Subject: Bench glue dispenser for our hire fleet

We hire out assembly equipment and need a benchtop dispenser that carries four 300 ml syringes and lays beads and dots automatically. We would take 200 a year. Hirers are rough: they run slides into their ends, drip silicone everywhere and wipe it off with solvent.

Each needle must cover 600 mm across, 500 mm fore and aft and 100 mm vertically relative to the work. Speeds are 600 mm/s across and fore and aft, 400 mm/s vertically, and needles must return to a point within 0.05 mm. Work and fixture weigh up to 10 kg. Our usual fixture is 280 x 160 mm and up to 60 mm high, and needles reach 25 mm below their outlets. The head must carry 5 kg. Needles must be settable at any equal spacing from 70 to 100 mm, and all four must still reach the whole fixture.

With our usual fixture, the machine and its hoses must stay over a bench 1,300 mm wide and 900 mm deep. Height is at most 750 mm without hoses, and mass at most 85 kg.

It must take our Luer lock needles (ISO 80369-7), workshop air at 7 bar through a G1/4 connection, a 230 V lead with an IEC C13 plug, and our pendants with their nine-pin D-sub plug.

After each hire we clean the machine. Everything that touched glue must come off with hand tools in ten minutes. Drips must not reach drives or electrics. A slide that hits its end at full speed must do no damage. The emergency stop must take the force off the drives and bring the glue below 1 bar within two seconds.

We aim to pay no more than €8,000 each, with tooling spread over three years.

**Design reasoning**

## What the brief sets

- **Moving loads.** I estimate table and saddle at 3 kg, the carriage with its vertical unit at 6 kg, and the head with barrels at 3 kg. With the brief's 10 kg on the table or 5 kg on the head, X moves 14 kg and Y 13 kg. Rotating parts bring that to about 20 kg equivalent.
- **Hard stop.** 20 kg at 600 mm/s holds ½ × 20 × 0.6² = 3.6 J.
- **Glue.** 7 bar on a 44 mm bore pushes on the barrel's cap with 0.7 × π × 22² = 1,060 N.
- **Cleaning.** Hirers leave cured silicone behind, so few pieces may touch glue.

## Who moves: work or needles

| Choice | Option | Verdict |
|---|---|---|
| Layout | Fixed bridge, moving table | Chosen: at most 14 kg on each horizontal axis |
| | Travelling bridge over fixed work | About 28 kg on Y, and a second cable chain; saves depth with large fixtures |
| | Arm held at one side | With the same beam section, its web taken as whole, 140 N at 780 mm sags 0.10 mm, against 0.006 mm between two columns |
| Drive | Ball screw, short belt from the motor | Chosen |
| | Toothed belt along the axis | Belt stretch goes straight into needle position |
| Metering | Timed air on the barrel, vacuum to suck back | Chosen: glue touches only barrel, piston, outlet with its seal, and needle |
| | Valve at each needle | Four more glue-filled mechanisms to strip after each hire |

The screws still use a belt, but one motor turn moves 100 mm of belt and only 20 mm of slide. Belt force and the effect of stretch both fall to a fifth.

## Height and reach over the fixture

The table top is 180 mm above the bench. Outlets travel from 215 to 315 mm. At the top, 135 mm less 25 mm of needle and 60 mm of fixture leaves 50 mm. At the bottom a 25 mm needle ends 215 - 25 - 180 = 10 mm above the table top, so all 100 mm of its travel is usable. With the crossbar 30 mm lower on the Z plate it would end 20 mm below the table top, and only 80 mm would be usable.

The table is 310 x 180 mm, for the 280 x 160 mm fixture. The 514 mm crossbar has one long slot. Holders are 62 mm wide and slide past the bar's sunk screws, so 62 mm is the smallest spacing. At 100 mm spacing the outer needles sit 150 mm off centre. With ±300 mm of travel all four reach ±150 mm, and the fixture needs ±140 mm.

## Screws behind the web

Beam and Y bed are both extrusions with an 11 mm web. Rails lie on one side of it and the screw 42 mm behind the rail seats, away from drips. A 14 mm fin on the nut housing reaches the carriage through an 18 mm slot.

Beyond the X screw's fixed bearing only 33 mm of beam remains, and the servo alone is 91 mm long. It therefore lies beside the screw on a 1:1 belt. Y follows the same pattern, so both axes share blocks, nut housing, motor and buffers. One motor plate serves all three axes, which helps the price.

| Axis | Needed | Available |
|---|---|---|
| X, Y | 150 N gives 20 kg 7.5 m/s²: full speed in 0.08 s | 0.9 × 1.27 × 2π / 0.020 = 359 N rated |
| X, Y speed | 600 / 20 = 30 rev/s, 1,800 rpm | 3,000 rpm |
| Z | 8 kg × 9.81 = 78 N to hold | 0.9 × 0.64 × 2π / 0.010 = 362 N rated, with brake |
| Z speed | 400 / 10 = 40 rev/s, 2,400 rpm | 3,000 rpm |

The drivers are limited to 150 N at the slide, on Z beyond the head's weight. A needle pierces a hand at far less, so every machine must have an interlocked guard that trips the safety relay. Its size, mass and price have to be worked out.

The barrels hang 159 mm ahead of the X rail seats. With the vertical unit that makes about 16 N m. Over rails 50 mm apart and two blocks each, this is 16,000 / 50 / 2 = 160 N per block, a light load for 15 mm guides rated about 4,600 N.

## How stiff the bridge is

The beam is 100 mm high and 86 mm deep, with a second moment of area near 3.1 × 10⁶ mm⁴. For 140 N at mid-span: 140 × 780³ / (48 × 69,000 × 3.1 × 10⁶) = 0.006 mm. That leaves out the web's slot, which parts the upper half from the lower over 692 of the 780 mm. The true sag is larger and still to be worked out. Four M6 screws and two dowels hold each end. Each column has four M8 screws and two dowels into the base.

## Surviving hirers

A polyurethane ring round the screw at each end catches the slide. At 280 N/mm, 3.6 J plus 150 N of drive press it 5.6 mm, which gives about 1,580 N.

Sponge cords seal the deck's six long seams. Flat covers lie over the axes, and carriages reach round their edges. Bellows would hold cured glue.

## Barrels that lift out

A closed barrel drops through a collar, and its outlet through a nose support. A thumb screw and one cap screw hold it. The brass outlet has the Luer cone, and a pressed-on collar has the two-start thread. The outlet can be locked higher to level the four needles.

Each barrel has its own air box with regulator, gauge, valve and venturi. The boxes hang in pairs beside the columns. They make the machine 1,154 mm wide, while the crossbar's own sweep is already 1,114 mm.

## Materials and processes at 200 a year

| Pieces | Material | Process | What it asks of the shape |
|---|---|---|---|
| Side rails, planks, nose, bed, columns, beam, Z body, covers | 6063-T6 | Extruded, sawn, milled or drilled | Constant section; nine dies, with hands and covers sharing |
| Bulkheads, saddle, table, carriage, drive blocks, head | 6061-T6 | Milled from plate | Work from two faces, edge holes in a jig |
| Nose cheeks, end plates, caps, beam back | 5052-H32 | Laser-cut | Flat |
| Hoods, rear panel, air boxes, brackets | DC01 | Laser-cut; most bent; coated | Square bends, corner reliefs |
| Tray, flags, slot nuts | Galvanised DX51D | Laser-cut; flags bent | No coating |
| Outlet, lock collar | Brass C360, nickelled | Turned | Round or hexagon bar |
| Tube guide | Acetal | Milled | Plain block |

The price aim rules out moulds and die castings for 200 sets a year. It favours extrusion for the beam: a solid block of its size weighs 18 kg, of which under 5 kg would remain.

Guides, screws, servos, drivers, pneumatics except the manifold, chain, barrels and switches are bought.

## Cables, air and the stop

Cables rise inside the hollow columns. One chain on the beam carries the Z cables and four 6 mm air tubes. The 6 mm cables lie outside its bend, at about 48 mm radius, or 8 diameters.

The stop's two contacts work a safety relay. It removes torque from all drivers, sets the Z brake and shuts the air valves, which vent the barrels.

## Assembly and service

1. Build the Y axis on its bed, then frame it with bulkheads and side rails.
2. Screw on the tray with its electrics from below, then erect columns and the finished X axis.
3. Add the Z unit, chain and air boxes.
4. Plug in the console from above, lower the planks, and fit rear panel, Y cover and table.
5. Fit the head and drop in the barrels.

For service the rear panel comes off, two screws free each plank, and it lifts off its pins.

The air filter's bowls end 18 mm above the bench. From a round hole the filter unit could only drop, with the machine moved to the bench's edge, where 75 kg could fall on someone. Its bracket therefore has a slot open to the side: with the tubes off and the ring loose, the unit slides out.

## Check against the brief

| Target | Verdict |
|---|---|
| 600 x 500 x 100 mm per needle | Met: a 25 mm needle works from 10 to 110 mm above the table |
| 600 and 400 mm/s | Met: Z by motor speed; X needs 1,800 rpm, and its screw (13 mm root, 714 mm between bearings) whirls near 3,100 |
| Return within 0.05 mm | To be tested |
| 10 kg work, 280 x 160 x 60 mm | Met: about 80 N at rest on the worst guide block, 310 x 180 mm table, 50 mm spare height |
| 5 kg on the head | Met: 78 N to hold, 362 N rated |
| Spacing 70 to 100 mm, full reach | Met: from 62 mm; ±150 mm at 100 |
| Bench 1,300 x 900 mm | Missed until the guard's size is worked out: 1,154 x about 815 mm without it, with stop button and tubes |
| 750 mm high | Missed until the guard's roof is worked out: 656 mm leaves 94 mm for it |
| 85 kg | Missed until the guard's mass is worked out: an estimated 75 kg leaves 10 kg for it |
| Needles, air, mains, pendant | Met in fit: Luer lock, G1/4, C14 inlet, DE-9 socket; the buyer has yet to give the pendants' pinout and signals |
| Glue parts off in ten minutes | To be tested |
| Drips kept out | To be tested: Y has 12.5 mm side slots |
| Wiped with solvent | Open: polycarbonate and ABS parts, such as air bowls, gauge windows, keypad and mains rocker, can crack; ask the buyer which solvents, then shield them or change the material |
| End impact | To be tested |
| Stop takes force off drives | Met by the circuit: the relay opens both STO inputs of every driver |
| Glue below 1 bar in 2 s | To be tested: estimate 0.9 s, barrel nearly empty |
| 200 a year, €8,000 | Not costed; served by shared drive pieces, nine dies and no moulds |

Trade-offs and open points:

- If full thrust is allowed behind the guard, a runaway presses the buffer about 10 mm. That loads each M5 screw of a tail block with some 7 kN. Test this before raising the limit.
- The Y cover is held only at its ends. About 15 N at mid-span pushes it on to the saddle. Wiping can do that, so it needs a stiffer section before release.
- With the outer needles 195 mm off centre, all four share only 210 mm of width.
- A fixture 500 mm deep sweeps 1,000 mm, more than the bench.
- A 25 mm needle can still run into the fixture, so the controller must still be programmed to refuse a job that has no lower limit for Z.
- Shot size drifts as a barrel empties and its air volume grows.
- The beam's twist is not calculated. Its back is closed only by screwed sheet. I must work this out, and stiffen the back if need be, before release.

Hirers' hands are not yet protected: I have still to work out the guard, and the model that follows lacks it. I won't release it until the guard is in.

design.py (build123d, millimetres) builds the pieces and their assembly, and ends with product, the parts list, where each made piece names the folder of its shop programs. Its other words: bodies: what moves as one, the first standing still; joins: how the copies of a body hold; joints: a tree, each at 0 in the pose drawn; stops: copies that meet at the end of a range; loops: pins that close a linkage; couples: gears, screws, belts and cables; cables: drawn only; order: each copy with the way it comes from, and how far; show: about six seconds of the product at work; carries: the load of its use; yearly: how many are made in a year; spec: the ratings, loads, sizes and flows of such a product; drives: what moves each axis; tools: tool points with their payload. Part 1 of 4:

FILE: design.py
"""Benchtop glue dispensing robot: fixed bridge, moving table, four 300 ml barrels, 600 x 500 x 100 mm of travel."""

import math
from functools import cache
from types import SimpleNamespace

from build123d import *


RIGHT, LEFT, BACK, FRONT, UP, DOWN = (1, 0, 0), (-1, 0, 0), (0, 1, 0), (0, -1, 0), (0, 0, 1), (0, 0, -1)
SIDES, CUT = (-1, 1), Mode.SUBTRACT

# ---------------------------------------------------------------- Shop standards
G18, G14, UNC4 = 9.73, 13.16, 2.85  # major diameters of G1/8, G1/4 and 4-40 UNC
PITCH = {3: 0.5, 4: 0.7, 5: 0.8, 6: 1, 8: 1.25, G18: 0.907, G14: 1.337, UNC4: 0.635}
CLEAR = {3: 3.4, 4: 4.5, 5: 5.5, 6: 6.6, 8: 9}
SINK = {3: 6, 4: 7.5, 5: 9.5, 6: 10.5, 8: 14}  # counterbores for cap screws
PRESS, SLIP = -0.02, 0.02  # reamed dowel holes, under and over the pin
LEAD_IN, SHEET, DRILL_POINT = 0.5, 1.5, 118
CLINCH_HOLE, WASHER_T = {3: 4.2, 4: 5.4}, {5: 1}

# ---------------------------------------------------------------- Base
BASE_W, FRONT_Y, REAR_Y, DECK_Z = 780, -370, 370, 130
DECK_L, DECK_Y = 660, 14  # length and middle of the deck's extrusions
FOOT_H, FOOT_X, TRAY_T = 16, 316, 2
FLOOR_Z = FOOT_H + TRAY_T
SIDE_W, SIDE_H, SIDE_WALL = 32, DECK_Z - FLOOR_Z, 5
SIDE_X = (BASE_W - SIDE_W) / 2
SIDE_PORTS = (8, 98)  # end screws, above the rail's underside
PLANK_W, PLANK_T, BED_W, SEAM = 123, 14, 224, 0.8
PLANK_L = DECK_L - SEAM  # the planks drop between the bulkheads and are drawn to the rear one
PLANK_X = [s * (BED_W / 2 + (k + 0.5) * PLANK_W) for s in SIDES for k in range(2)]
BAND_PITCH, BAND_DEPTH = 46, 0.6
PLANK_PORT, BED_PORTS, BED_PIN, PORT_DROP = 40, (50, 100), 12, 8.5
CORD_D, CORD_ROOM, CORD_DROP = 4, 2.8, 5  # a sponge cord, squeezed by 30%, shuts each seam of the deck against glue and solvent
CORD_X = [s * (BED_W / 2 + k * PLANK_W + (CORD_ROOM - SEAM) / 2) for s in SIDES for k in range(3)]
BULKHEAD_T, CHEEK_T, NOSE_T, REAR_PLAY = 15, 2, 2.5, 0.25
NOSE_L = BASE_W - 2 * CHEEK_T
BULKHEAD_Y = [DECK_Y + s * (DECK_L + BULKHEAD_T) / 2 for s in SIDES]
BULKHEAD_ENDS = (25, 85)  # screws in its ends, above its underside
PLANK_PORTS, BED_SCREWS = [x + s * PLANK_PORT for x in PLANK_X for s in SIDES], [s * x for x in BED_PORTS for s in SIDES]
LEDGE_Z, LEDGE_IN = SIDE_H - PLANK_T - 2, 6  # the planks are the lids of the electrics: each lies on four pins and has two screws, behind the rear panel
LIP_Z, LIP_SCREW = DECK_Z - NOSE_T + SHEET, 364  # the rear panel's lip lies on its bulkhead
KNEE_Z, STEP_Z, STEP_IN = 92, 52, 12
SLOPE = DECK_Z - KNEE_Z  # the fascia lies at 45 degrees
NOSE_PORTS = [(34.5, 121.5), (4.5, 90), (4.5, 57), (16.5, 20)]  # behind the front face, above the bench
KEYPAD_X, KEYPAD_STUD, BUTTON_X, BUTTON_PITCH = -247, 56, 141, 46.5
BUTTONS = [BUTTON_X + k * BUTTON_PITCH for k in (0, 1, 2, 4)]
STOP_X = BUTTON_X + 3 * BUTTON_PITCH
SOCKET_X, ROCKER_X, PLINTH_Z, JACK_X = -306, 280, 35.5, 12.5
ROCKER_TABS, ROCKER_DEPTH, RECEPTACLE_L = (6, 5), 16, 21
PROGRAM_KEYS = [(-44.5 + 11.5 * k, -7.5) for k in range(3)]
JOG_KEYS = [(1.5 + 13.5 * k, y - 5.5 * (k == 1)) for k in range(3) for y in (9, -2)]
RUN_KEYS = [(42, 3.5), (42, -7.5)]
TRAY_SCREWS = [(s * SIDE_X, DECK_Y + y) for s in SIDES for y in (-200, 0, 200)] + [(s * 100, y) for s in SIDES for y in BULKHEAD_Y]

# Electrics on the tray and on the rear panel
DRIVER_X, DRIVER_Y, DRIVER_EARS = {"X": 130, "Y": -60, "Z": -250}, 45, [(-86, 0), (86, 0)]
DRIVER_PLUGS = {"motor": (-62, 13), "control": (-33, 11), "brake": (-15, 4), "encoder": (5, 12), "safe": (27, 6), "mains": (50, 13), "earth": (72, 4)}  # place and half width
SUPPLY_AT, SUPPLY_HOLES = (130, -150), [(-39, 0), (39, 0)]
RELAY_AT, RELAY_EARS, RELAY_END = (275, 50), [(0, -43), (0, 43)], 38
STRIP_AT, STRIP_EARS = (290, -90), [(0, -32), (0, 32)]
FILTER_AT, FILTER_EARS = (265, 250), [(-37.5, 0), (37.5, 0)]
EARTH_AT, EARTH_BAR_AT, EARTH_BAR_EARS, LUG_T = (205, 300), (125, 295), [(-56, 0), (56, 0)], 0.8
EARTH_WAYS = {name: 8 * k - 40 for k, name in enumerate(("Z body", "Z", "bed", "Y", "frame", "X", "rear", "strip", "beam", "nose", "tray"))}
FRAME_EARTH, REAR_EARTH, NOSE_EARTH = (-211, BULKHEAD_T / 2, 54), (315, -SHEET, 90), (200, 29, FOOT_H + NOSE_T)
BOARD_AT, BOARD_SIZE, BOARD_T, STANDOFF = (-190, -170), (180, 120), 1.6, 10
BOARD_HOLES = [(x, s * 55) for x in (-85, 0, 85) for s in SIDES]
BOARD_PLUGS = {"Z drive": (-64, 52), "Y drive": (-35, 52), "X drive": (20, 52), "left valves": (43, 52), "right valves": (58, 52), "brake": (-12, 52), "fan": (72, 52),
               "pendant": (-68, -52), "keypad": (-46, -52), "X ends": (-20, -52), "Z ends": (15, -52), "Y ends": (36, -52), "buttons": (62, -52),
               "supply": (82, 4), "relay": (82, -26)}
FAN_X, INLET_X, VENT_X, REAR_Z, FAN_HOLES, INLET_HOLES = -155, 265, 155, 72, 25, 20

# ---------------------------------------------------------------- Bridge
COLUMN_W, COLUMN_D, COLUMN_Y, COLUMN_WALL, COLUMN_END = 28, 100, 280, 5, 14
COLUMN_X, COLUMN_BACK = (BASE_W + COLUMN_W) / 2, COLUMN_Y + COLUMN_D / 2
BEAM_H, BEAM_Z, BEAM_LIP, BEAM_WALL = 100, 445, 14, 5
BEAM_TOP = BEAM_Z + BEAM_H / 2
COLUMN_TOP = BEAM_TOP - CHEEK_T  # the caps lie flush with the beam, for the chain rolls over them
POST_Y = (COLUMN_D - COLUMN_END) / 2  # middle of the column's thick end walls
RIB_Y, DUCT_Y, DUCT_Z = 4, 22, 72  # rib and cable duct, behind the column's middle
BASE_DUCT, BEAM_DUCT = (48, 22, 8), (88, 22, 8)  # length, width and corner of the ways into base and beam, each lined by a grommet
COLUMN_BOLTS = [(s * POST_Y, z) for s in SIDES for z in (46, 98)]
CAP_SCREWS = (-POST_Y, RIB_Y)
COVER_W, COVER_T, GROOVE_PITCH, COVER_SCREW, COVER_SCREW_X = 80, 3, 5.4, 15, 411
GROOVES = (-6, -2, -1, 0, 1, 2, 6)  # in pitches from a cover's middle
HOOD_X, HOOD_D, HOOD_LIP = (245, 392), 66, 18  # over the X motor
BACK_SCREWS = [-360 + 190 * k for k in range(4)]
CLIP_X, CLIP_T, CLIP_LANES = (-250, -120, -10), 9, (-20, -10, -30, -40)  # clips for the tubes of the right-hand boxes, behind the beam

# ---------------------------------------------------------------- Axes
# Each axis has its own frame: x along the travel from its middle, z out of the rail seat. X and Y share their drive pieces.
# The covers leave no length for a motor in line, so each servo lies beside its screw on a 1:1 belt
# reach: half the length of the nut with its carrier; over: the run from the end of the stroke to the buffer; shift: of the screw, to leave room for its pulley
BIG = SimpleNamespace(rail=(15, 10), rail_pitch=40, gauge=25, block=(42, 32, 16), block_holes=(10, 12.5), screw=16, lead=20, nut=(28, 36), flange=(48, 40), nut_circle=38,
                      nut_angle=45, nut_screw=5, journal=12, pair=28, tail=(10, 22, 13.8), stub=10, drop=-42, half=18, spread=24, bolt=6.5, pin=16.5,
                      reach=23, over=5, buffer=20, shift=-9)
SMALL = SimpleNamespace(rail=(12, 8), rail_pitch=25, gauge=31, block=(35, 27, 13), block_holes=(7.5, 10), screw=12, lead=10, nut=(24, 30), flange=(30, 40), nut_circle=32,
                        nut_angle=60, nut_screw=4, journal=10, pair=26, tail=(8, 19, 11.5), stub=8, drop=-7, half=36, spread=18, bolt=40, pin=31,
                        reach=46, over=3, buffer=13, shift=0)
WEB, SLOT_W, FIN_W, PLATE_T, SHOULDER, DATUM_H, WEB_RIB = 11, 18, 14, 10, 1, 1.5, 24
# A ring buffer round the screw at each end. On X and Y it is 280 N/mm stiff: the 3.6 J of full speed press it 5 mm, 10 with the motor's peak behind them,
# and nothing else meets before 15. On Z: 450 N/mm, 1.8 J, 3 and 6 mm, and 7 to give
BUFFER_PILOT, TAIL_SINK = 3, 3.5
# A sensor on each bearing block; the flag runs right through its slot, and darkens it from TRIP past the end of the stroke
SENSOR_IN, SENSOR_EARS, SENSOR_FOOT, SENSOR_UP, TRIP = 4, 9.5, 3, 19, 1
FLAG_T, FLAG_H, FLAG_FOOT, FLAG_HOLES = 1, 8, 11, [(7, -8), (7, 8)]
SHIM_T, TAIL_FLOAT, JOURNAL_PRESS = 0.5, 1, 0.008  # the shim is chosen to nip the bearing pair by 0.03; the tail journal is k5
FIXED_T, TAIL_T, PAIR_W, PAIR_PROUD, TAIL_W, FLANGE_T, BLOCK_HALF = 18, 12, 16, 2, 6, 10, 21
MOUNT_T, MOUNT_HOLES, MOTOR_W, SPIGOT, MOTOR_CIRCLE, MOTOR_SHAFT, MOTOR_FLANGE = 8, 15, 60, 50, 70, 14, 8  # 60 mm servo flange
BELT_CENTRES, PULLEY_TEETH, BELT_PITCH, PULLEY_AT, PULLEY_W = 60, 20, 5, 15, 15  # HTD 220-5M
PULLEY_R = PULLEY_TEETH * BELT_PITCH / math.tau - 0.57
MOTOR_HOLE = MOTOR_CIRCLE / 2 * math.cos(math.pi / 4)
CAM_D, CAM_THROW = 7.5, 1  # an eccentric stud pushes the motor's flange away from the screw
CAM_X = BELT_CENTRES - (MOTOR_W + CAM_D) / 2
HOUSING_AT = BIG.reach - FLANGE_T - BIG.half
FIN_SCREWS = [BIG.shift + HOUSING_AT + s * BIG.half / 2 for s in SIDES]
BED_EARTH, BEAM_EARTH = (250, -55, -WEB), (320, 30, -WEB)
X_SEAT_Y, Z_SEAT_Y, Z_MIDDLE, CARRIAGE_X = 258, 191, 472, 10
BED_SINK = PLANK_T - WEB
BEAM_BACK = X_SEAT_Y - COLUMN_BACK
BEAM_PORT = 41
BEAM_PORTS = [(s * BEAM_PORT, z) for s in SIDES for z in (-WEB / 2, BEAM_BACK + COLUMN_END / 2)]
BEAM_PINS = [(s * 20, -WEB / 2) for s in SIDES]
BACK_HOLES, CLIP_HOLES = [(x, s * BEAM_PORT) for x in BACK_SCREWS for s in SIDES], [(x, BEAM_PORT) for x in CLIP_X]
HOOD_SCREWS = [(x, s * y) for x, y in ((HOOD_X[0] - 10, BEAM_PORT), (HOOD_X[1] + 10, 25)) for s in SIDES]


def frame(origin, x_dir, z_dir):
    return Location(Plane(origin, x_dir=x_dir, z_dir=z_dir))


def axis(name, size, place, travel, at, rail, fold, on, moves):
    """at: where the carriage stands; fold: the side on which the motor lies; end: the inner face of each bearing block, from the screw's middle."""
    end = travel / 2 + size.over + size.reach + size.buffer
    return SimpleNamespace(name=name, size=size, place=place, travel=travel, at=at, rail=rail, end=end, on=on, moves=moves, slide=place * Pos(at, 0, 0),
                           spindle=place * frame((size.shift, 0, size.drop), BACK, RIGHT), mount=place * frame((size.shift + end + FIXED_T, 0, size.drop), fold, RIGHT))


# About the screw, the seats of the sensors: on the side of the X and Y blocks, in a notch of the Z blocks
BIG.eye, SMALL.eye = frame((-BLOCK_HALF, 0, 0), BACK, LEFT), frame((0, SENSOR_UP, 0), RIGHT, BACK)
X = axis("X", BIG, frame((0, X_SEAT_Y, BEAM_Z), RIGHT, FRONT), 600, CARRIAGE_X, 740, DOWN, "frame", "carriage")
Y = axis("Y", BIG, frame((0, DECK_Y, DECK_Z - BED_SINK), BACK, UP), 500, -250, 640, BACK, "frame", "table")
Z = axis("Z", SMALL, frame((CARRIAGE_X, Z_SEAT_Y, Z_MIDDLE), UP, FRONT), 100, -33, 195, DOWN, "carriage", "head")
AXES = (X, Y, Z)

Y_COVER_W, Y_COVER_TOP, Y_END_T = 122, 35, 3
Y_END_LOW, Y_END_HIGH = (46.5, 11), (57, 31)
SADDLE_L, SADDLE_CHEEK, SADDLE_H = 96, (63, 72), 27
TABLE_SIZE, TABLE_SCREWS, TABLE_GRID = (180, 310, 10), (38, 67.5), 20
TABLE_SHIFT = 40  # behind the saddle's middle, so that the outlets reach 205 before and 295 behind the table's middle
TABLE_PINS = [(-52, -80), (-52, 0), (-52, 80), (58, -56), (58, 56)]
CARRIAGE_L, CARRIAGE_CHEEK, CARRIAGE_H, CARRIAGE_SCREWS = 100, (41, 51), 17, (42, 46)

# ---------------------------------------------------------------- Z unit and head
Z_W, Z_BACK, Z_FRONT, Z_CHANNEL, Z_FLOOR, Z_END_T = 100, -34, 25, 22, 6, 8
Z_LIP, Z_LIP_T = 21, 3.5  # leaves a slot of under 8 beside the cover; behind it the slide stays 26 from the bearing blocks (ISO 13857, ISO 13854)
Z_BODY = (347 - Z_MIDDLE, 635 - Z_MIDDLE)
Z_PORTS = [(s * 43.5, z) for s in SIDES for z in (-14, -28)]
Z_HOOD_BACK, Z_HOOD_LOW = -98, 501 - Z_MIDDLE
Z_HOOD_SCREWS = [(z - Z_MIDDLE, -17) for z in (532, 614)]
Z_LEAD_HOLE, Z_EARTH = (105, -31.5), (45, -43.5, Z_BACK)  # for the sensors' leads, and the earth screw
Z_GROMMET = (30, 262, 551)  # cable entry in the hood's right side: hole, y, z
SLIDE_W, SLIDE_CHEEK, SLIDE_H, SLIDE_BOSS = 91, (41.5, 54), 17, 16
BRIDGE_H, BRIDGE_SCREWS, BRIDGE_RISE, HEAD_T = 60, (48.5, 18), 3, 8
HEAD_Y, HEAD_Z = Z_SEAT_Y - SMALL.block[2] - SLIDE_H, Z_MIDDLE + Z.at + BRIDGE_RISE
HEAD = frame((CARRIAGE_X, HEAD_Y, HEAD_Z), RIGHT, FRONT)  # on the back of the bridge plate
Z_PLATE = [(40, 70), (40, -70), (21, -155)]
Z_PLATE_SCREWS = (25.5, 20.5)
BAR_L, BAR_H, BAR_DROP, BAR_SCREWS, BAR_SLOT_Y, BAR_GROOVE = 514, 32, 94, (15.5, 10), -4, 14
BAR_PINS, BAR_SINK = [(s * Z_PLATE_SCREWS[0], BAR_SCREWS[1]) for s in SIDES], 5.2  # two dowels keep the bar level; its screws are sunk, for the holders to pass
SLOT_NUT, NUT_PLAY, HOLDER_SINK = (40, 10, 3), 0.3, 3.6  # the holders' nuts lie in a groove of the bar's back, and pass the Z plate
BARREL_X, BARREL_D, TIP_Z = (-195, -95, 95, 195), 47, 232  # a 25 mm needle stays 10 above the table at the end of the stroke
HOLDER_W, HOLDER_BACK, NOSE_W, NOSE_Z, COLLAR_Z, COLLAR_FRONT, NOSE_FRONT = 62, 30, 31, 18, 162, 30, 11
COLLAR_SCREW, NOSE_SCREW, HOLDER_SCREW, TONGUE_H = 24, 9, 15, 1
HOLDER_SLOT_Z = HEAD_Z - BAR_DROP + BAR_SLOT_Y - TIP_Z
BARREL_Y = HEAD_Y - 4 * HEAD_T - HOLDER_BACK
NECK_Z, BARREL_TOP, SEAL_T, CAP_TOP = 27, 262, 1.7, 270
BARREL_BORE, BARREL_FLOOR, STROKE, PISTON_H = 44, 37, 200, 24  # 304 ml
SHANK_Z = NECK_Z - 0.8  # the outlet's 1 mm seal is squeezed by a fifth
OUTLET_AF, OUTLET_D, OUTLET_HEX, OUTLET_TOP, OUTLET_BORE = 10, 10, NOSE_Z + HEAD_T / 2, BARREL_FLOOR, 3
# Male Luer lock, ISO 80369-7: a 6% cone, 4 across at 0.75 from its tip, which stands 2.1 out of a collar with a two-start thread 7 x 8 of pitch 2.5
LUER_D, LUER_GAUGE, LUER_TAPER, LUER_L, LUER_PROUD, LUER_BORE = 4, 0.75, 0.06, 8, 2.1, 2
LOCK_D, LOCK_TOP, LOCK_SEAT, LOCK_PRESS = 9.8, 13, 8.2, 0.02
LOCK_MINOR, LOCK_MAJOR, LOCK_LEAD, LOCK_ROOT, LOCK_FLANK = 7, 8, 5, 1.5, 25
HOLDERS = [Pos(CARRIAGE_X + x, BARREL_Y, TIP_Z) for x in BARREL_X]
Z_TOP = Z_MIDDLE + Z_BODY[1] + Z_END_T
GUIDE_AT, GUIDE_H, GUIDE_SCREW, GUIDE_HOLES = (5, 195), 13, 37, (-2, 8, 18, 28)

# ---------------------------------------------------------------- Drag chain
LINK_PITCH, LINK_H, LINK_W, LINKS, LYING, LINK_BEND = 34, 24, 38, 28, 13, 45
CHAIN_X, CHAIN_Y, CHAIN_Z, CHAIN_R, CHAIN_END = -300, 312, BEAM_TOP + LINK_H / 2, 47, 110
# Diameter and place of the Z unit's cables and the four tubes in a link. All are rated for chains at 7.5 diameters; the thick ones lie outside the bend and get 8
LANES = {"motor": (6, -11, -4), "encoder": (6, -3.5, -4), "brake": (4, -2, 4), "earth": (3, -7, 4), "ends": (4, -12, 4),
         0: (6, 11, 4), 1: (6, 4, 4), 2: (6, 4, -4), 3: (6, 11, -4)}
ANCHOR_HOLES = [(20, s * 9) for s in SIDES]
CABLE_WAY, CABLE_WAY_AT = (40, 22, 7), (CHAIN_X - 52, CHAIN_Y - 9.5)  # from the beam to the chain
BRACKET_T, BRACKET_SCREWS = 3, [(s * 40, 598) for s in SIDES]

# ---------------------------------------------------------------- Air
BOX_W, BOX_D, BOX_H, BOX_Z, BOX_PITCH, PAIR_X = 76, 100, 205, 208, 78, 500
BOX_LIP, BOX_SIDE = 20, 38  # flanges
BOX_X = [s * PAIR_X + k * BOX_PITCH / 2 for s in SIDES for k in SIDES]
BOXES = [Pos(x, COLUMN_BACK - BOX_D, BOX_Z) for x in BOX_X]
BOX_MID = BOX_Z + BOX_H / 2
GAUGE_Z, THROTTLE_Z, REGULATOR_Z, BOX_PORT = 153, 102, 50, (14, 70)
BOX_NUT, GROMMET_AT, VALVE_AT, VALVE_HOLES = 91, (11, 64), (-21, 78), 8
VALVE_EXHAUST = (11, -8, 36.5)  # on the solenoid valve
STRAP_HOLES = [(s * 11, y) for s in SIDES for y in (45, 80)]
BOX_TOP_HOLES = [(math.copysign(BOX_PITCH / 2, x) - x, y) for x, y in STRAP_HOLES]
HANGER_T, HANGER_SCREW, MANIFOLD_W, MANIFOLD_L, MANIFOLD_SCREW, MANIFOLD_OFF = 4, 65, 24, 84, 30, 13
MANIFOLD_PORTS = [-18 + 16 * k for k in range(4)]
AIR_AT, AIR_NECK, AIR_STAGE, AIR_SCREWS = (-448, COLUMN_Y + RIB_Y, 100), 26, -48, (6, -14)
LEAD_HOLE = 12  # for the valve leads, through hanger and column
FITTING_H = 17


# ================================================================ Features
def about(half):
    return -half, half


def corners(a, b):
    return [(s * a, t * b) for s in SIDES for t in SIDES]


def mirrored(half):
    """A whole outline from its right half."""
    return half + [(-a, *rest) for a, *rest in reversed(half)]


def rect(a, b):
    return [(a[0], b[0]), (a[1], b[0]), (a[1], b[1]), (a[0], b[1])]


def facing(point, way):
    return Location(Plane(point, z_dir=way))


def spot(place, x=0, y=0, z=0):
    return [round(v, 3) for v in (place * Pos(x, y, z)).position]


def toward(place, way=UP):
    return [round(v, 6) + 0.0 for v in (place * Pos(*way)).position - place.position]


def slab(x, y, z, mode=Mode.ADD):
    with Locations((sum(x) / 2, sum(y) / 2, sum(z) / 2)):
        Box(abs(x[1] - x[0]), abs(y[1] - y[0]), abs(z[1] - z[0]), mode=mode)


def outline(points, radius=0):
    """A face through the corners; a third number is that corner's own radius."""
    if sum(p[0] * q[1] - q[0] * p[1] for p, q in zip(points, points[1:] + points[:1])) < 0:
        points = points[::-1]
    face = Face(Wire.make_polygon([p[:2] for p in points]))
    for p in points:
        if r := p[2] if len(p) > 2 else radius:
            face = face.fillet_2d(r, [min(face.vertices(), key=lambda v: math.dist((v.X, v.Y), p[:2]))])
    return face


def pad(along, sketch, span, mode=Mode.ADD):
    """Extrudes a sketch, drawn on the other two axes in their order, over a span."""
    plane = {"x": Plane.YZ.offset(min(span)), "y": Plane.XZ.offset(-max(span)), "z": Plane.XY.offset(min(span))}[along]
    extrude(plane * sketch, abs(span[1] - span[0]), dir=plane.z_dir, mode=mode)


def hexagon(flats):
    return outline([(flats / math.sqrt(3) * math.cos(k * math.pi / 3), flats / math.sqrt(3) * math.sin(k * math.pi / 3)) for k in range(6)])


def turned(profile, points=((0, 0, 0),), way=UP, mode=Mode.ADD):
    """Revolves a (radius, height) profile about way, at each point."""
    solid = Solid.revolve(Plane.XZ * outline(profile), 360, Axis.Z)
    with Locations(*[facing(p, way) for p in points]):
        add(solid, mode=mode)


def rod(d, span, points=((0, 0, 0),), way=UP, mode=Mode.ADD):
    turned(rect((0, d / 2), span), points, way, mode)


def drill(d, depth, points, way=UP):
    """Holes from their mouths; way points out of the face."""
    rod(d, (-depth, 0), points, way, CUT)


def drill_tip(d, depth):
    return [(d / 2, -depth), (0, -depth - d / 2 / math.tan(math.radians(DRILL_POINT / 2)))]


def tap(m, depth, points, way=UP):
    """Blind threads, drilled two pitches deeper."""
    core = round(m - PITCH[m], 1)
    turned([(0, 0), (m / 2, 0), (m / 2, -depth), (core / 2, -depth), *drill_tip(core, depth + 2 * PITCH[m])], points, way, CUT)


def counterbore(m, sunk, depth, points, way=UP):
    turned([(0, 0), (SINK[m] / 2, 0), (SINK[m] / 2, -sunk), (CLEAR[m] / 2, -sunk), (CLEAR[m] / 2, -depth), (0, -depth)], points, way, CUT)


def ream(d, depth, points, way=UP, blind=False):
    """Dowel holes with a lead-in."""
    core = round(d - 0.2, 1)
    end = [(core / 2, -depth), *drill_tip(core, depth + 0.55)] if blind else [(0, -depth)]
    turned([(0, 0), (d / 2 + 0.3, 0), (d / 2, -0.3), (d / 2, -depth), *end], points, way, CUT)


def bore(d, depth, point, way=UP):
    """An H7 seat with a lead-in."""
    turned([(0, 0), (d / 2 + LEAD_IN, 0), (d / 2, -LEAD_IN), (d / 2, -depth), (0, -depth)], [point], way, CUT)


def flutes(d, count, width, span):
    with Locations((0, 0, sum(span) / 2)), PolarLocations(d / 2, count):
        Box(width, width, span[1] - span[0], mode=CUT)


def folded(points, t=SHEET):
    """The section of a sheet with square bends, inside radius t; the metal lies left of the line."""
    ways = [(Vector(*q) - Vector(*p)).normalized() for p, q in zip(points, points[1:])]
    near, far = [], []
    for p, a, b in zip(points, ways[:1] + ways, ways + ways[-1:]):
        turn = round(a.cross(b).Z)
        shift = (a + b if turn else a) * t
        near.append((*p, {1: 2 * t, 0: 0, -1: t}[turn]))
        far.append((p[0] - shift.Y, p[1] + shift.X, {1: t, 0: 0, -1: 2 * t}[turn]))
    return outline(near + far[::-1])


def ribbed(middles, top):
    """Shallow bands in a section's top face."""
    with Locations(*[(m, top) for m in middles]):
        Rectangle(BAND_PITCH / 2, 2 * BAND_DEPTH, mode=CUT)


def oblong(way, grow=0):
    length, width, radius = way
    return outline(rect(about(length / 2 + grow), about(width / 2 + grow)), radius + grow)


def cord_groove(face, depth, top):
    """In the edge of a section that looks toward the middle of the deck; it grips the cord."""
    add(outline(rect((face - 1, face + depth), [top - CORD_DROP + z for z in about(CORD_D / 2 - 0.1)]), 0.5), mode=CUT)


# ================================================================ Base
def side_rail_section():
    half, inner, outer = SIDE_W / 2, 3 - SIDE_W / 2, SIDE_W / 2 - SIDE_WALL
    with BuildSketch() as section:
        add(outline(rect(about(half), (0, SIDE_H)), 1))
        add(outline(mirrored([(3.1, SIDE_H), (3.1, SIDE_H - 2), (5.5, SIDE_H - 2), (5.5, SIDE_H - 6)])), mode=CUT)  # slot 6, for M5 T-nuts
        add(outline([(inner, 3), (-6, 3), (-6, 14), (6, 14), (6, 3), (outer, 3), (outer, 103), (6, 103), (6, 92), (-6, 92), (-6, 103), (inner, 103)], 2), mode=CUT)
        cord_groove(-half, CORD_ROOM - SEAM / 2, SIDE_H)
    return section.sketch


def make_left_side_rail():
    column, half = COLUMN_Y - DECK_Y, SIDE_W / 2
    with BuildPart() as rail:
        pad("x", side_rail_section(), about(DECK_L / 2))
        for s in SIDES:
            tap(6, 14, [(s * DECK_L / 2, 0, z) for z in SIDE_PORTS], (s, 0, 0))
        counterbore(8, SIDE_W - SIDE_WALL, SIDE_W, [(column + y, -half, z - FLOOR_Z) for y, z in COLUMN_BOLTS], FRONT)
        ream(6 + SLIP, SIDE_WALL, [(column + s * POST_Y, half, DUCT_Z - FLOOR_Z) for s in SIDES], BACK)
        pad("y", Pos(column + DUCT_Y, DUCT_Z - FLOOR_Z) * Rot(0, 0, 90) * oblong(BASE_DUCT), about(half), CUT)
        tap(4, 10, [(y - DECK_Y, 0, 0) for x, y in TRAY_SCREWS if x == SIDE_X], DOWN)
    return rail.part


def other_hand(piece, plane):
    with BuildPart() as other:
        add(mirror(piece, plane, mode=Mode.PRIVATE))
    return other.part


def make_right_side_rail():
    return other_hand(make_left_side_rail(), Plane.XZ)


def deck_plank_section():
    half = (PLANK_W - SEAM) / 2
    with BuildSketch() as section:
        add(outline(rect(about(half), (-PLANK_T, 0)), 1))
        for s in SIDES:
            for a, b in ((1, PLANK_PORT - 4.5), (PLANK_PORT + 4.5, half - (2.2 if s > 0 else 4))):
                add(outline(rect((s * a, s * b), (2 - PLANK_T, -2.8)), 1.5), mode=CUT)
        cord_groove(-half, CORD_ROOM - SEAM, 0)
        ribbed((-BAND_PITCH, 0, BAND_PITCH), 0)
    return section.sketch


def make_deck_plank():
    with BuildPart() as plank:
        pad("x", deck_plank_section(), about(PLANK_L / 2))
        for s in SIDES:
            tap(4, 11, [(s * PLANK_L / 2, t * PLANK_PORT, -PORT_DROP) for t in SIDES], (s, 0, 0))
    return plank.part


def make_bulkhead():
    """Ties the ends of side rails, planks and bed together and stands on two feet"""
    face, ports = BULKHEAD_T / 2, SIDE_H - PORT_DROP
    low, high, sill, lintel = 12, 95, 6, LEDGE_Z - 7  # the low sill clears the mains switch's receptacles
    with BuildPart() as bulkhead:
        slab(about(NOSE_L / 2), about(face), (0, SIDE_H - NOSE_T))
        pad("y", outline(rect(about(90), (low, high)), 8), about(face), CUT)
        for s in SIDES:
            pad("y", outline(rect((s * 110, s * 200), (low, lintel)), 8), about(face), CUT)
            pad("y", outline([(s * 222, sill), (s * 302, sill), (s * 302, 30), (s * 345, 30), (s * 345, lintel), (s * 222, lintel)], 8), about(face), CUT)
            tap(4, 10, [(s * NOSE_L / 2, 0, z) for z in BULKHEAD_ENDS], (s, 0, 0))
        counterbore(4, 4.5, BULKHEAD_T, [(x, -face, ports) for x in PLANK_PORTS + BED_SCREWS], FRONT)
        ream(4 + PRESS, LEDGE_IN, [(x, face, LEDGE_Z) for x in PLANK_PORTS], BACK, blind=True)
        counterbore(6, 6.5, BULKHEAD_T, [(s * SIDE_X, -face, z) for s in SIDES for z in SIDE_PORTS], FRONT)
        ream(4 + SLIP, BULKHEAD_T, [(s * BED_PIN, face, ports) for s in SIDES], BACK)
        drill(CLEAR[4], BULKHEAD_T, [FRAME_EARTH], BACK)
        tap(8, 16, [(s * FOOT_X, 0, 0) for s in SIDES], DOWN)
        tap(4, 10, [(s * LIP_SCREW, 0, SIDE_H - NOSE_T) for s in SIDES])
        tap(4, 10, [(x, 0, 0) for x, y in TRAY_SCREWS if y == BULKHEAD_Y[0]], DOWN)
    return bulkhead.part


def nose_outline():
    lip = DECK_Y - DECK_L / 2 - FRONT_Y - SEAM / 2
    return outline([(lip, DECK_Z), (SLOPE, DECK_Z, 3), (0, KNEE_Z, 3), (0, STEP_Z, 1.5), (STEP_IN, STEP_Z, 0.5), (STEP_IN, FOOT_H, 1.5), (lip, FOOT_H)])


def nose_section():
    t, mitre, bulkhead = NOSE_T, NOSE_T * math.tan(math.pi / 8), BULKHEAD_Y[0] - BULKHEAD_T / 2 - FRONT_Y - 0.5
    with BuildSketch() as section:
        add(nose_outline())
        add(outline([(60, DECK_Z - t), (SLOPE + mitre, DECK_Z - t), (t, KNEE_Z - mitre), (t, STEP_Z + t), (STEP_IN + t, STEP_Z + t, 2), (STEP_IN + t, FOOT_H + t),
                     (bulkhead, FOOT_H + t), (bulkhead, 0), (60, 0)]), mode=CUT)
        with Locations(*NOSE_PORTS):
            Circle(3.4)
    return section.sketch


FASCIA = frame((0, SLOPE / 2, KNEE_Z + SLOPE / 2), RIGHT, (0, -1, 1))  # on the nose
PLINTH = frame((0, STEP_IN, PLINTH_Z), RIGHT, FRONT)


def make_nose():
    with BuildPart() as nose:
        pad("x", nose_section(), about(NOSE_L / 2))
        with BuildSketch(Plane(FASCIA)):
            with Locations(*[(x, 0) for x in BUTTONS]):
                Circle(19.2 / 2)
            with Locations((STOP_X, 0)):
                Circle(22.3 / 2)  # IEC 60947-5-1, 22 mm
            with Locations((KEYPAD_X, 0)):
                RectangleRounded(100.6, 28.6, 2.5)
                with GridLocations(2 * KEYPAD_STUD, 1, 2, 1):
                    Circle(CLEAR[3] / 2)
        extrude(amount=-NOSE_T, mode=CUT)
        with BuildSketch(Plane(PLINTH)):
            with Locations((ROCKER_X, 0)):
                RectangleRounded(28.2, 22.2, 2.2)  # KCD4 rocker
            with Locations((SOCKET_X, 0)):
                RectangleRounded(19.6, 11.4, 2.5)  # DE-9, mounted from behind
                with GridLocations(2 * JACK_X, 1, 2, 1):
                    Circle(3.1 / 2)
        extrude(amount=-NOSE_T, mode=CUT)
        drill(CLEAR[4], NOSE_T, [NOSE_EARTH])
        for s in SIDES:
            tap(3, 8, [(s * NOSE_L / 2, y, z) for y, z in NOSE_PORTS], (s, 0, 0))
    return nose.part


def make_nose_cheek():
    with BuildPart() as cheek:
        pad("x", nose_outline(), about(CHEEK_T / 2))
        drill(CLEAR[3], CHEEK_T, [(CHEEK_T / 2, y, z) for y, z in NOSE_PORTS], RIGHT)
        drill(CLEAR[4], CHEEK_T, [(CHEEK_T / 2, BULKHEAD_Y[0] - FRONT_Y, FLOOR_Z + z) for z in BULKHEAD_ENDS], RIGHT)
    return cheek.part


def make_rear_panel():
    """Its upper lip closes the deck; inlet, fan grille and vents"""
    half, lip, sill = NOSE_L / 2 + REAR_PLAY + SHEET, DECK_Y + DECK_L / 2 - REAR_Y + SEAM, BULKHEAD_Y[1] + BULKHEAD_T / 2 - REAR_Y + 0.5
    with BuildPart() as panel:
        pad("x", folded([(sill, FOOT_H), (0, FOOT_H), (0, LIP_Z), (lip, LIP_Z)]), about(half - 3 * SHEET))
        pad("z", folded([(half, lip), (half, 0), (-half, 0), (-half, lip)]), (FOOT_H + 3 * SHEET, LIP_Z - 3 * SHEET))
        with BuildSketch(Plane.XZ):
            with Locations((FAN_X, REAR_Z)):
                with GridLocations(1, 6, 1, 9):
                    SlotOverall(40, 3.5)
                with GridLocations(2 * FAN_HOLES, 2 * FAN_HOLES, 2, 2):
                    Circle(CLEAR[4] / 2)
            with Locations((VENT_X, REAR_Z)), GridLocations(1, 6, 1, 9):
                SlotOverall(70, 3.5)
            with Locations((INLET_X, REAR_Z)):
                RectangleRounded(27.6, 31.6, 2)  # IEC 60320 C14 inlet with fuse drawer
                with GridLocations(2 * INLET_HOLES, 1, 2, 1):
                    Circle(CLEAR[3] / 2)
        extrude(amount=SHEET, mode=CUT)
        drill(CLEAR[4], SHEET, [REAR_EARTH], FRONT)
        drill(CLEAR[4], SHEET, [(s * LIP_SCREW, BULKHEAD_Y[1] - REAR_Y, LIP_Z) for s in SIDES])
        for s in SIDES:
            drill(CLEAR[4], SHEET, [(s * half, BULKHEAD_Y[1] - REAR_Y, FLOOR_Z + z) for z in BULKHEAD_ENDS], (s, 0, 0))
    return panel.part


def on_tray(at, holes, z=0):
    return [(at[0] + x, at[1] + y, z) for x, y in holes]


def tray_ears(z):
    """Where drivers, relay, terminal strip, filter and earth bar are screwed down."""
    units = [((x, DRIVER_Y), DRIVER_EARS) for x in DRIVER_X.values()] + [(RELAY_AT, RELAY_EARS), (STRIP_AT, STRIP_EARS), (FILTER_AT, FILTER_EARS), (EARTH_BAR_AT, EARTH_BAR_EARS)]
    return [p for at, ears in units for p in on_tray(at, ears, z)]


def make_tray():
    """The floor of the base, which carries the electrics"""
    with BuildPart() as tray:
        with BuildSketch():
            with Locations((0, DECK_Y)):
                RectangleRounded(BASE_W - 2 * CHEEK_T - 1, DECK_L + 2 * BULKHEAD_T, 2)
            with Locations((130, -250)), GridLocations(10, 1, 14, 1):
                SlotOverall(50, 4, rotation=90)
        extrude(amount=-TRAY_T)
        drill(CLEAR[4], TRAY_T, on_tray((0, 0), TRAY_SCREWS + [EARTH_AT]))
        drill(CLEAR[8], TRAY_T, [(s * FOOT_X, y, 0) for s in SIDES for y in BULKHEAD_Y])
        drill(CLEAR[3], TRAY_T, on_tray(SUPPLY_AT, SUPPLY_HOLES))
        drill(CLINCH_HOLE[4], TRAY_T, tray_ears(0))
        drill(CLINCH_HOLE[3], TRAY_T, on_tray(BOARD_AT, BOARD_HOLES))
    return tray.part


def make_controller_board():
    with BuildPart() as board:
        pad("z", outline(rect(about(BOARD_SIZE[0] / 2), about(BOARD_SIZE[1] / 2))), (0, BOARD_T))
        drill(3.2, BOARD_T, on_tray((0, 0), BOARD_HOLES, BOARD_T))
    return board.part


# ================================================================ Beds, beam and columns
def rail_holes(a):
    count = int((a.rail - 15) // a.size.rail_pitch) + 1
    return [(k - (count - 1) / 2) * a.size.rail_pitch for k in range(count)]


def rail_screws(a, z):
    """Every other hole of both rails, counted from each end."""
    return [(x, s * a.size.gauge, z) for x in sorted({t * x for x in rail_holes(a)[::2] if x <= 0 for t in SIDES}) for s in SIDES]


def block_middles(a):
    return a.size.shift + a.end + FIXED_T / 2, a.size.shift - a.end - TAIL_T / 2


def block_bolts(a, z):
    return [(x, s * a.size.bolt, z) for x in block_middles(a) for s in SIDES]


def block_pins(a, z):
    return [(x, s * a.size.pin, z) for x in block_middles(a) for s in SIDES]


def machine_web(a, length):
    """Rail seats with a datum shoulder, the slot for the nut housing and the holes of both bearing blocks"""
    inner = BIG.gauge - BIG.rail[0] / 2
    for s in SIDES:
        slab(about(length / 2), (s * inner, s * (inner + BIG.rail[0] + 1)), (0, SHOULDER), CUT)
        slab((s * (a.end - 20), s * length / 2), about(inner), (0, SHOULDER), CUT)
    pad("z", Pos(BIG.shift, 0) * outline(rect(about(a.end - 2), about(SLOT_W / 2)), 7), (-WEB - SHOULDER, SHOULDER), CUT)
    tap(3, 8, rail_screws(a, 0))
    counterbore(5, 5, WEB, block_bolts(a, 0))
    ream(4 + SLIP, WEB, block_pins(a, 0))


def y_bed_section():
    half, wall = (BED_W - SEAM) / 2, Y_COVER_W / 2
    with BuildSketch() as section:
        add(outline(mirrored([(half, -WEB), (half, BED_SINK), (wall, BED_SINK), (wall, 15), (42, 15), (42, SHOULDER)]), 1))
        for s in SIDES:
            for y, z in (((64, 79), (-8.5, 0)), ((81.5, 95.5), (-8.5, 0)), ((104.5, 109.5), (-8.5, 0)), ((51.5, 58), (0, 12)), ((33, 45), (-8, -3))):
                add(outline(rect((s * y[0], s * y[1]), z), 1.5), mode=CUT)
        ribbed(about(BED_W / 2 + BAND_PITCH - PLANK_W / 2), BED_SINK)
    return section.sketch


def make_y_bed():
    with BuildPart() as bed:
        pad("x", y_bed_section(), about(DECK_L / 2))
        machine_web(Y, DECK_L)
        tap(4, 7.5, [BED_EARTH], DOWN)
        for s in SIDES:
            x, out = s * DECK_L / 2, (s, 0, 0)
            tap(4, 11, [(x, t * y, BED_SINK - PORT_DROP) for y in BED_PORTS for t in SIDES] + [(x, t * Y_END_LOW[0], Y_END_LOW[1]) for t in SIDES], out)
            ream(4 + PRESS, 6, [(x, t * BED_PIN, BED_SINK - PORT_DROP) for t in SIDES], out, blind=True)
    return bed.part


def y_cover_section():
    half, under = Y_COVER_W / 2, Y_COVER_TOP - COVER_T
    with BuildSketch() as section:
        add(outline(mirrored([(half, Y_COVER_TOP, 2), (half, 27.5), (half - 8, 27.5), (half - 8, under)]), 1))
        ribbed((-BAND_PITCH, 0, BAND_PITCH), Y_COVER_TOP)
    return section.sketch


def make_y_cover():
    with BuildPart() as cover:
        pad("x", y_cover_section(), about(DECK_L / 2))
        for s in SIDES:
            tap(3, 8, [(s * DECK_L / 2, t * Y_END_HIGH[0], Y_END_HIGH[1]) for t in SIDES], (s, 0, 0))
    return cover.part


def make_y_end_plate():
    with BuildPart() as plate:
        pad("x", outline(mirrored([(Y_COVER_W / 2, BED_SINK + 0.3, 1), (Y_COVER_W / 2, Y_COVER_TOP, 2)])), about(Y_END_T / 2))
        for m, (y, z) in ((4, Y_END_LOW), (3, Y_END_HIGH)):
            drill(CLEAR[m], Y_END_T, [(Y_END_T / 2, s * y, z) for s in SIDES], RIGHT)
    return plate.part


def beam_section():
    half, inner, boss = BEAM_H / 2, BEAM_H / 2 - BEAM_WALL, BEAM_BACK + COLUMN_END
    with BuildSketch() as section:
        add(outline(mirrored([(inner, SHOULDER), (inner, BEAM_LIP), (half, BEAM_LIP), (half, BEAM_BACK), (half - 15, BEAM_BACK), (half - 15, boss), (inner, boss, 3), (inner, -WEB, 5),
                              (WEB_RIB, -WEB, 0.4), (WEB_RIB, -WEB - SHOULDER, 0.4)]), 1))
    return section.sketch


def make_beam():
    chain = X_SEAT_Y - CHAIN_Y
    with BuildPart() as beam:
        pad("x", beam_section(), about(BASE_W / 2))
        machine_web(X, BASE_W)
        tap(4, 7.5, [BEAM_EARTH], DOWN)
        for s in SIDES:
            slab((BIG.shift + s * (X.end - 4), s * BASE_W / 2), about(WEB_RIB + 1), (-WEB - SHOULDER, -WEB), CUT)  # the bearing blocks' seats, milled true to the rail seats
            tap(6, 13, [(s * BASE_W / 2, y, z) for y, z in BEAM_PORTS], (s, 0, 0))
            ream(4 + PRESS, 6, [(s * BASE_W / 2, y, z) for y, z in BEAM_PINS], (s, 0, 0), blind=True)
        tap(3, 8, [(x, y, BEAM_BACK) for x, y in BACK_HOLES + CLIP_HOLES + HOOD_SCREWS[:2]], DOWN)
        drill(3, 15, [(CHAIN_X - x, BEAM_H / 2, chain + y) for x, y in ANCHOR_HOLES], BACK)
        pad("y", Pos(CABLE_WAY_AT[0], X_SEAT_Y - CABLE_WAY_AT[1]) * oblong(CABLE_WAY), (BEAM_H / 2 - BEAM_WALL, BEAM_H / 2), CUT)
    return beam.part


def cover_section():
    """One die serves the covers of X and Z."""
    with BuildSketch() as section:
        add(outline(rect(about(COVER_W / 2), (0, COVER_T)), 0.8))
        with Locations(*[(k * GROOVE_PITCH, COVER_T) for k in GROOVES]):
            Rectangle(1.4, 1, mode=CUT)
    return section.sketch


def grooved_cover(length, screws):
    with BuildPart() as cover:
        pad("x", cover_section(), about(length / 2))
        drill(CLEAR[4], COVER_T, [(x, y, COVER_T) for x, y in corners(screws, COVER_SCREW)])
    return cover.part


def make_beam_cover():
    return grooved_cover(BASE_W + 2 * COLUMN_W - 2, COVER_SCREW_X)


def make_beam_back():
    """Closes the beam behind the screw"""
    with BuildPart() as back:
        pad("z", outline(rect((0.5 - BASE_W / 2, HOOD_X[0] - HOOD_LIP - 0.5), about(BEAM_H / 2 - 0.5)), 2), (-SHEET, 0))
        drill(CLEAR[3], SHEET, [(x, y, 0) for x, y in BACK_HOLES + CLIP_HOLES])
    return back.part


def make_x_motor_hood():
    (left, right), half = HOOD_X, BEAM_H / 2 - 0.5
    with BuildPart() as hood:
        pad("y", folded([(left - HOOD_LIP, -SHEET), (left, -SHEET), (left, -HOOD_D), (right, -HOOD_D), (right, -SHEET), (right + HOOD_LIP, -SHEET)]), about(half - 2 * SHEET - 0.5))
        pad("x", folded([(-half, -0.5), (-half, -HOOD_D), (half, -HOOD_D), (half, -0.5)]), (left + 2 * SHEET + 0.5, right - 2 * SHEET - 0.5))
        drill(CLEAR[3], SHEET, [(x, y, 0) for x, y in HOOD_SCREWS])
    return hood.part


def column_section():
    half, end = COLUMN_W / 2, COLUMN_D / 2 - COLUMN_END
    with BuildSketch() as section:
        RectangleRounded(COLUMN_W, COLUMN_D, 1.5)
        for y in ((-end, RIB_Y - 4), (RIB_Y + 4, end)):
            add(outline(rect((3 - half, half - COLUMN_WALL), y), 2), mode=CUT)
    return section.sketch


def make_left_column():
    half, back, seat = COLUMN_W / 2, COLUMN_D / 2, X_SEAT_Y - COLUMN_Y
    with BuildPart() as column:
        pad("z", column_section(), (FLOOR_Z, COLUMN_TOP))
        tap(8, 18, [(half, y, z) for y, z in COLUMN_BOLTS], RIGHT)
        ream(6 + PRESS, 8, [(half, s * POST_Y, DUCT_Z) for s in SIDES], RIGHT, blind=True)
        for z, way in ((DUCT_Z, BASE_DUCT), (BEAM_Z, BEAM_DUCT)):
            pad("x", Pos(DUCT_Y, z) * Rot(0, 0, 90) * oblong(way), (half - COLUMN_WALL, half), CUT)
        counterbore(6, COLUMN_W - COLUMN_WALL, COLUMN_W, [(-half, seat - z, BEAM_Z + y) for y, z in BEAM_PORTS], LEFT)
        ream(4 + SLIP, COLUMN_WALL, [(half, seat - z, BEAM_Z + y) for y, z in BEAM_PINS], RIGHT)
        tap(4, 9, [(COLUMN_X - COVER_SCREW_X, -back, BEAM_Z + s * COVER_SCREW) for s in SIDES], FRONT)
        for z, way in ((COLUMN_TOP, UP), (FLOOR_Z, DOWN)):
            tap(4, 10, [(0, y, z) for y in CAP_SCREWS], way)
        tap(5, 10.5, [(0, back, BOX_MID + s * HANGER_SCREW) for s in SIDES], BACK)
        tap(3, 8, [(COLUMN_X - x, back, BEAM_Z + y) for x, y in HOOD_SCREWS[2:]], BACK)
        drill(LEAD_HOLE, COLUMN_END, [(0, back, BOX_MID)], BACK)
        tap(4, 10, [(-half, RIB_Y, AIR_AT[2] + z) for z in AIR_SCREWS], LEFT)
    return column.part


def make_right_column():
    return other_hand(make_left_column(), Plane.YZ)


def make_column_cap():
    with BuildPart() as cap:
        pad("z", outline(rect(about(COLUMN_W / 2), about(COLUMN_D / 2)), 1.5), (0, CHEEK_T))
        drill(CLEAR[4], CHEEK_T, [(0, y, CHEEK_T) for y in CAP_SCREWS])
    return cap.part


# ================================================================ Drive pieces
def nut_holes(size):
    angle = math.radians(size.nut_angle)
    return corners(size.nut_circle / 2 * math.cos(angle), size.nut_circle / 2 * math.sin(angle))


def block_screws(size, z):
    return [(x + a, y + b, z) for x, y in corners(size.spread, size.gauge) for a, b in corners(*size.block_holes)]


def bearing_block(size, fixed):
    """About the screw, z along it from the face that looks at the nut. X and Y blocks hang under the web; Z blocks bridge the rail seats."""
    t, way = (FIXED_T, 1) if fixed else (TAIL_T, -1)
    middle, foot = way * t / 2, -size.drop - (WEB if size is BIG else 0)
    if size is SMALL:
        half = [(BLOCK_HALF - 1, -20, 2), (BLOCK_HALF - 1, -9), (BLOCK_HALF - 3, 0, 3.5), (BLOCK_HALF - 3, foot, 3.5), (45, foot, 1), (45, 30, 2), (17, 30, 1), (17, SENSOR_UP, 3.5)]
    else:
        half = [(BLOCK_HALF, -BLOCK_HALF, 4), (BLOCK_HALF, foot, 1)]
    with BuildPart() as block:
        pad("z", outline(mirrored(half)), (0, way * t))
        if fixed:
            bore(size.pair, PAIR_W - PAIR_PROUD + SHIM_T, (0, 0, t))
            drill(size.tail[1], t, [(0, 0, t)])
            tap(4, 10, [(x, y, t) for x, y in corners(MOUNT_HOLES, MOUNT_HOLES)])
        else:
            bore(size.tail[1], TAIL_SINK + TAIL_W + TAIL_FLOAT, (0, 0, 0))
            drill(size.tail[1] - 4, t, [(0, 0, 0)])
        tap(3, 6, [spot(Pos(0, 0, way * SENSOR_IN) * size.eye, s * SENSOR_EARS) for s in SIDES], toward(size.eye))
        if size is BIG:
            tap(5, 11.5, [(s * size.bolt, foot, middle) for s in SIDES], BACK)
        else:
            counterbore(4, 9, 30 - foot, [(s * size.bolt, 30, middle) for s in SIDES], BACK)
        ream(4 + PRESS, 6, [(s * size.pin, foot, middle) for s in SIDES], BACK if size is BIG else FRONT, blind=True)
    return block.part


def make_fixed_block():
    return bearing_block(BIG, True)


def make_tail_block():
    return bearing_block(BIG, False)


def make_z_fixed_block():
    return bearing_block(SMALL, True)


def make_z_tail_block():
    return bearing_block(SMALL, False)

def make_motor_plate():
    """Clamps the bearing pair, whose ring pilots it on X and Y; the cam slides the motor 1 mm each way to tension the belt."""
    near, far = BELT_CENTRES - MOTOR_W / 2 - 1, BELT_CENTRES + MOTOR_W / 2
    with BuildPart() as plate:
        half = [(-BLOCK_HALF, BLOCK_HALF - 1, 4), (near, BLOCK_HALF - 1, 3.5), (near, MOTOR_W / 2, 3), (far, MOTOR_W / 2, 3)]
        pad("z", outline(half + [(x, -y, r) for x, y, r in reversed(half)]), (0, MOUNT_T))
        with BuildSketch(), Locations((BELT_CENTRES, 0)):
            SlotCenterToCenter(2, SPIGOT + 0.1)
            with Locations(*corners(MOTOR_HOLE, MOTOR_HOLE)):
                SlotCenterToCenter(2, CLEAR[5])
        extrude(amount=MOUNT_T, mode=CUT)
        bore(BIG.pair, PAIR_PROUD, (0, 0, 0), DOWN)
        drill(23, MOUNT_T, [(0, 0, MOUNT_T)])
        drill(5.1, MOUNT_T, [(CAM_X, 0, MOUNT_T)])
        drill(CLEAR[4], MOUNT_T, [(x, y, MOUNT_T) for x, y in corners(MOUNT_HOLES, MOUNT_HOLES)])
    return plate.part


def make_nut_housing():
    """Its fin reaches through the web to the carriage."""
    top, shoulder, side = BIG.block[2] - BIG.drop, -BIG.drop - WEB - SHOULDER - 3.5, BLOCK_HALF + SENSOR_FOOT
    with BuildPart() as housing:
        pad("z", outline(mirrored([(side, -20, 4), (side, shoulder), (FIN_W / 2, shoulder, 5.2), (FIN_W / 2, top)])), about(BIG.half))
        bore(BIG.nut[0], 2 * BIG.half, (0, 0, BIG.half))
        tap(5, 12, [(x, y, BIG.half) for x, y in nut_holes(BIG)])
        tap(5, 13, [(0, top, s * BIG.half / 2) for s in SIDES], BACK)
        tap(3, 6, [(-side, y, z - HOUSING_AT) for y, z in FLAG_HOLES], LEFT)
    return housing.part


def home_flag(size):
    """A blade along the travel, which serves the sensors at both ends."""
    half = size.over + size.reach + size.buffer + SENSOR_IN - TRIP
    with BuildPart() as flag:
        pad("y", folded([(-FLAG_T / 2, FLAG_H), (-FLAG_T / 2, 0), (FLAG_FOOT, 0)], FLAG_T), about(12))
        slab(about(FLAG_T / 2), about(half), (3 * FLAG_T, FLAG_H))
        drill(CLEAR[3], FLAG_T, [(x, y, FLAG_T) for x, y in FLAG_HOLES])
    return flag.part


def make_home_flag():
    return home_flag(BIG)


def make_z_home_flag():
    return home_flag(SMALL)


def carriage_plate(length, cheek, height):
    """A plate on four blocks, with two cheeks that reach round the cover; the blocks of one rail lie against its datum edge."""
    datum = BIG.gauge - BIG.block[1] / 2
    pad("x", outline(mirrored([(cheek[1], 0), (cheek[1], height), (cheek[0], height), (cheek[0], PLATE_T)])), about(length / 2))
    slab(about(length / 2), (datum - DATUM_H, datum), (-DATUM_H, 0))
    counterbore(3, 5, PLATE_T, block_screws(BIG, PLATE_T))
    counterbore(5, 5.5, PLATE_T, [(x, 0, PLATE_T) for x in FIN_SCREWS])


def make_saddle():
    with BuildPart() as saddle:
        carriage_plate(SADDLE_L, SADDLE_CHEEK, SADDLE_H)
        tap(4, 12, [(x, y, SADDLE_H) for x, y in corners(*TABLE_SCREWS)])
        ream(4 + PRESS, 6, [(0, s * TABLE_SCREWS[1], SADDLE_H) for s in SIDES], blind=True)
    return saddle.part


def make_x_carriage():
    with BuildPart() as carriage:
        carriage_plate(CARRIAGE_L, CARRIAGE_CHEEK, CARRIAGE_H)
        tap(4, 12, [(x, y, CARRIAGE_H) for x, y in corners(*CARRIAGE_SCREWS)])
        ream(4 + PRESS, 6, [(0, s * CARRIAGE_SCREWS[1], CARRIAGE_H) for s in SIDES], blind=True)
    return carriage.part


def make_table():
    depth, width, t = TABLE_SIZE
    screws, pins = [(x - TABLE_SHIFT, y) for x, y in corners(*TABLE_SCREWS)], [(-TABLE_SHIFT, s * TABLE_SCREWS[1]) for s in SIDES]
    grid = [((i - 3.5) * TABLE_GRID, (j - 6.5) * TABLE_GRID) for i in range(8) for j in range(14)]
    with BuildPart() as table:
        pad("z", outline(rect(about(depth / 2), about(width / 2)), 2), (0, t))
        counterbore(4, 4.5, t, [(*p, t) for p in screws])
        ream(4 + SLIP, t, [(*p, t) for p in pins])
        ream(6 + SLIP, t, [(*p, t) for p in TABLE_PINS])  # locate the fixture
        drill(4, t, [(*p, t) for p in grid if min(math.dist(p, q) for q in screws + pins + TABLE_PINS) > 9])
    return table.part


# ================================================================ Z unit and head
def z_body_section():
    half = Z_W / 2
    with BuildSketch() as section:
        add(outline(mirrored([(half, Z_BACK, 1.5), (half, Z_LIP, 1), (half - Z_LIP_T, Z_LIP, 1), (half - Z_LIP_T, SHOULDER), (Z_CHANNEL, SHOULDER), (Z_CHANNEL, Z_BACK + Z_FLOOR)])))
        for s in SIDES:
            add(outline(rect((s * 26, s * 37), (Z_BACK + 5, -8)), 1), mode=CUT)
    return section.sketch


def make_z_body():
    beam, lip, (lead_x, lead_y) = BEAM_Z - Z_MIDDLE, Z_W / 2 - Z_LIP_T, Z_LEAD_HOLE
    with BuildPart() as body:
        pad("x", z_body_section(), Z_BODY)
        for s, x in zip(SIDES, Z_BODY):
            slab(Z_BODY, (s * (SMALL.gauge - SMALL.rail[0] / 2), s * lip), (0, SHOULDER), CUT)  # rail seats, each with a datum shoulder
            slab((s * Z.rail / 2, x), about(lip), (0, SHOULDER), CUT)  # seats of the bearing blocks
        pad("z", outline(rect((Z.end + FIXED_T - 6, Z_BODY[1] + 10), about(Z_CHANNEL)), 7), (Z_BACK, Z_BACK + Z_FLOOR), CUT)  # for motor plate and belt
        drill(3, 8, rail_screws(Z, 0))
        tap(4, 8, block_bolts(Z, 0))
        ream(4 + SLIP, 8, block_pins(Z, 0))
        counterbore(4, 4.5, -Z_BACK, [(beam + x, y, 0) for y, x in corners(*CARRIAGE_SCREWS)])
        ream(4 + SLIP, 6, [(beam + s * CARRIAGE_SCREWS[1], 0, Z_BACK) for s in SIDES], DOWN)
        drill(7, -Z_BACK, [(lead_x, lead_y, 0)])
        drill(7, 10, [(-lead_x, lead_y, 0)])
        tap(4, 7.5, [Z_EARTH], DOWN)
        for s, x in zip(SIDES, Z_BODY):
            tap(4, 10, [(x, y, z) for y, z in Z_PORTS], (s, 0, 0))
            tap(3, 8, [(x, s * Z_W / 2, z) for x, z in Z_HOOD_SCREWS], (0, s, 0))
    return body.part


def z_end_plate(back):
    pad("x", outline(rect(about(Z_W / 2), (back, Z_FRONT)), 2), (0, Z_END_T))
    counterbore(4, 4.5, Z_END_T, [(Z_END_T, y, z) for y, z in Z_PORTS], RIGHT)
    tap(4, 9, [(Z_END_T / 2, s * COVER_SCREW, Z_FRONT) for s in SIDES])


def make_z_top_plate():
    with BuildPart() as plate:
        z_end_plate(Z_HOOD_BACK + 0.3)
        drill(3, Z_END_T, [(Z_END_T, s * GUIDE_SCREW - GUIDE_AT[0], Z_SEAT_Y - GUIDE_AT[1]) for s in SIDES], RIGHT)
    return plate.part


def make_z_bottom_plate():
    with BuildPart() as plate:
        z_end_plate(Z_BACK)
    return plate.part


def make_z_cover():
    length = Z_BODY[1] - Z_BODY[0]
    return grooved_cover(length + 2 * Z_END_T, (length + Z_END_T) / 2)
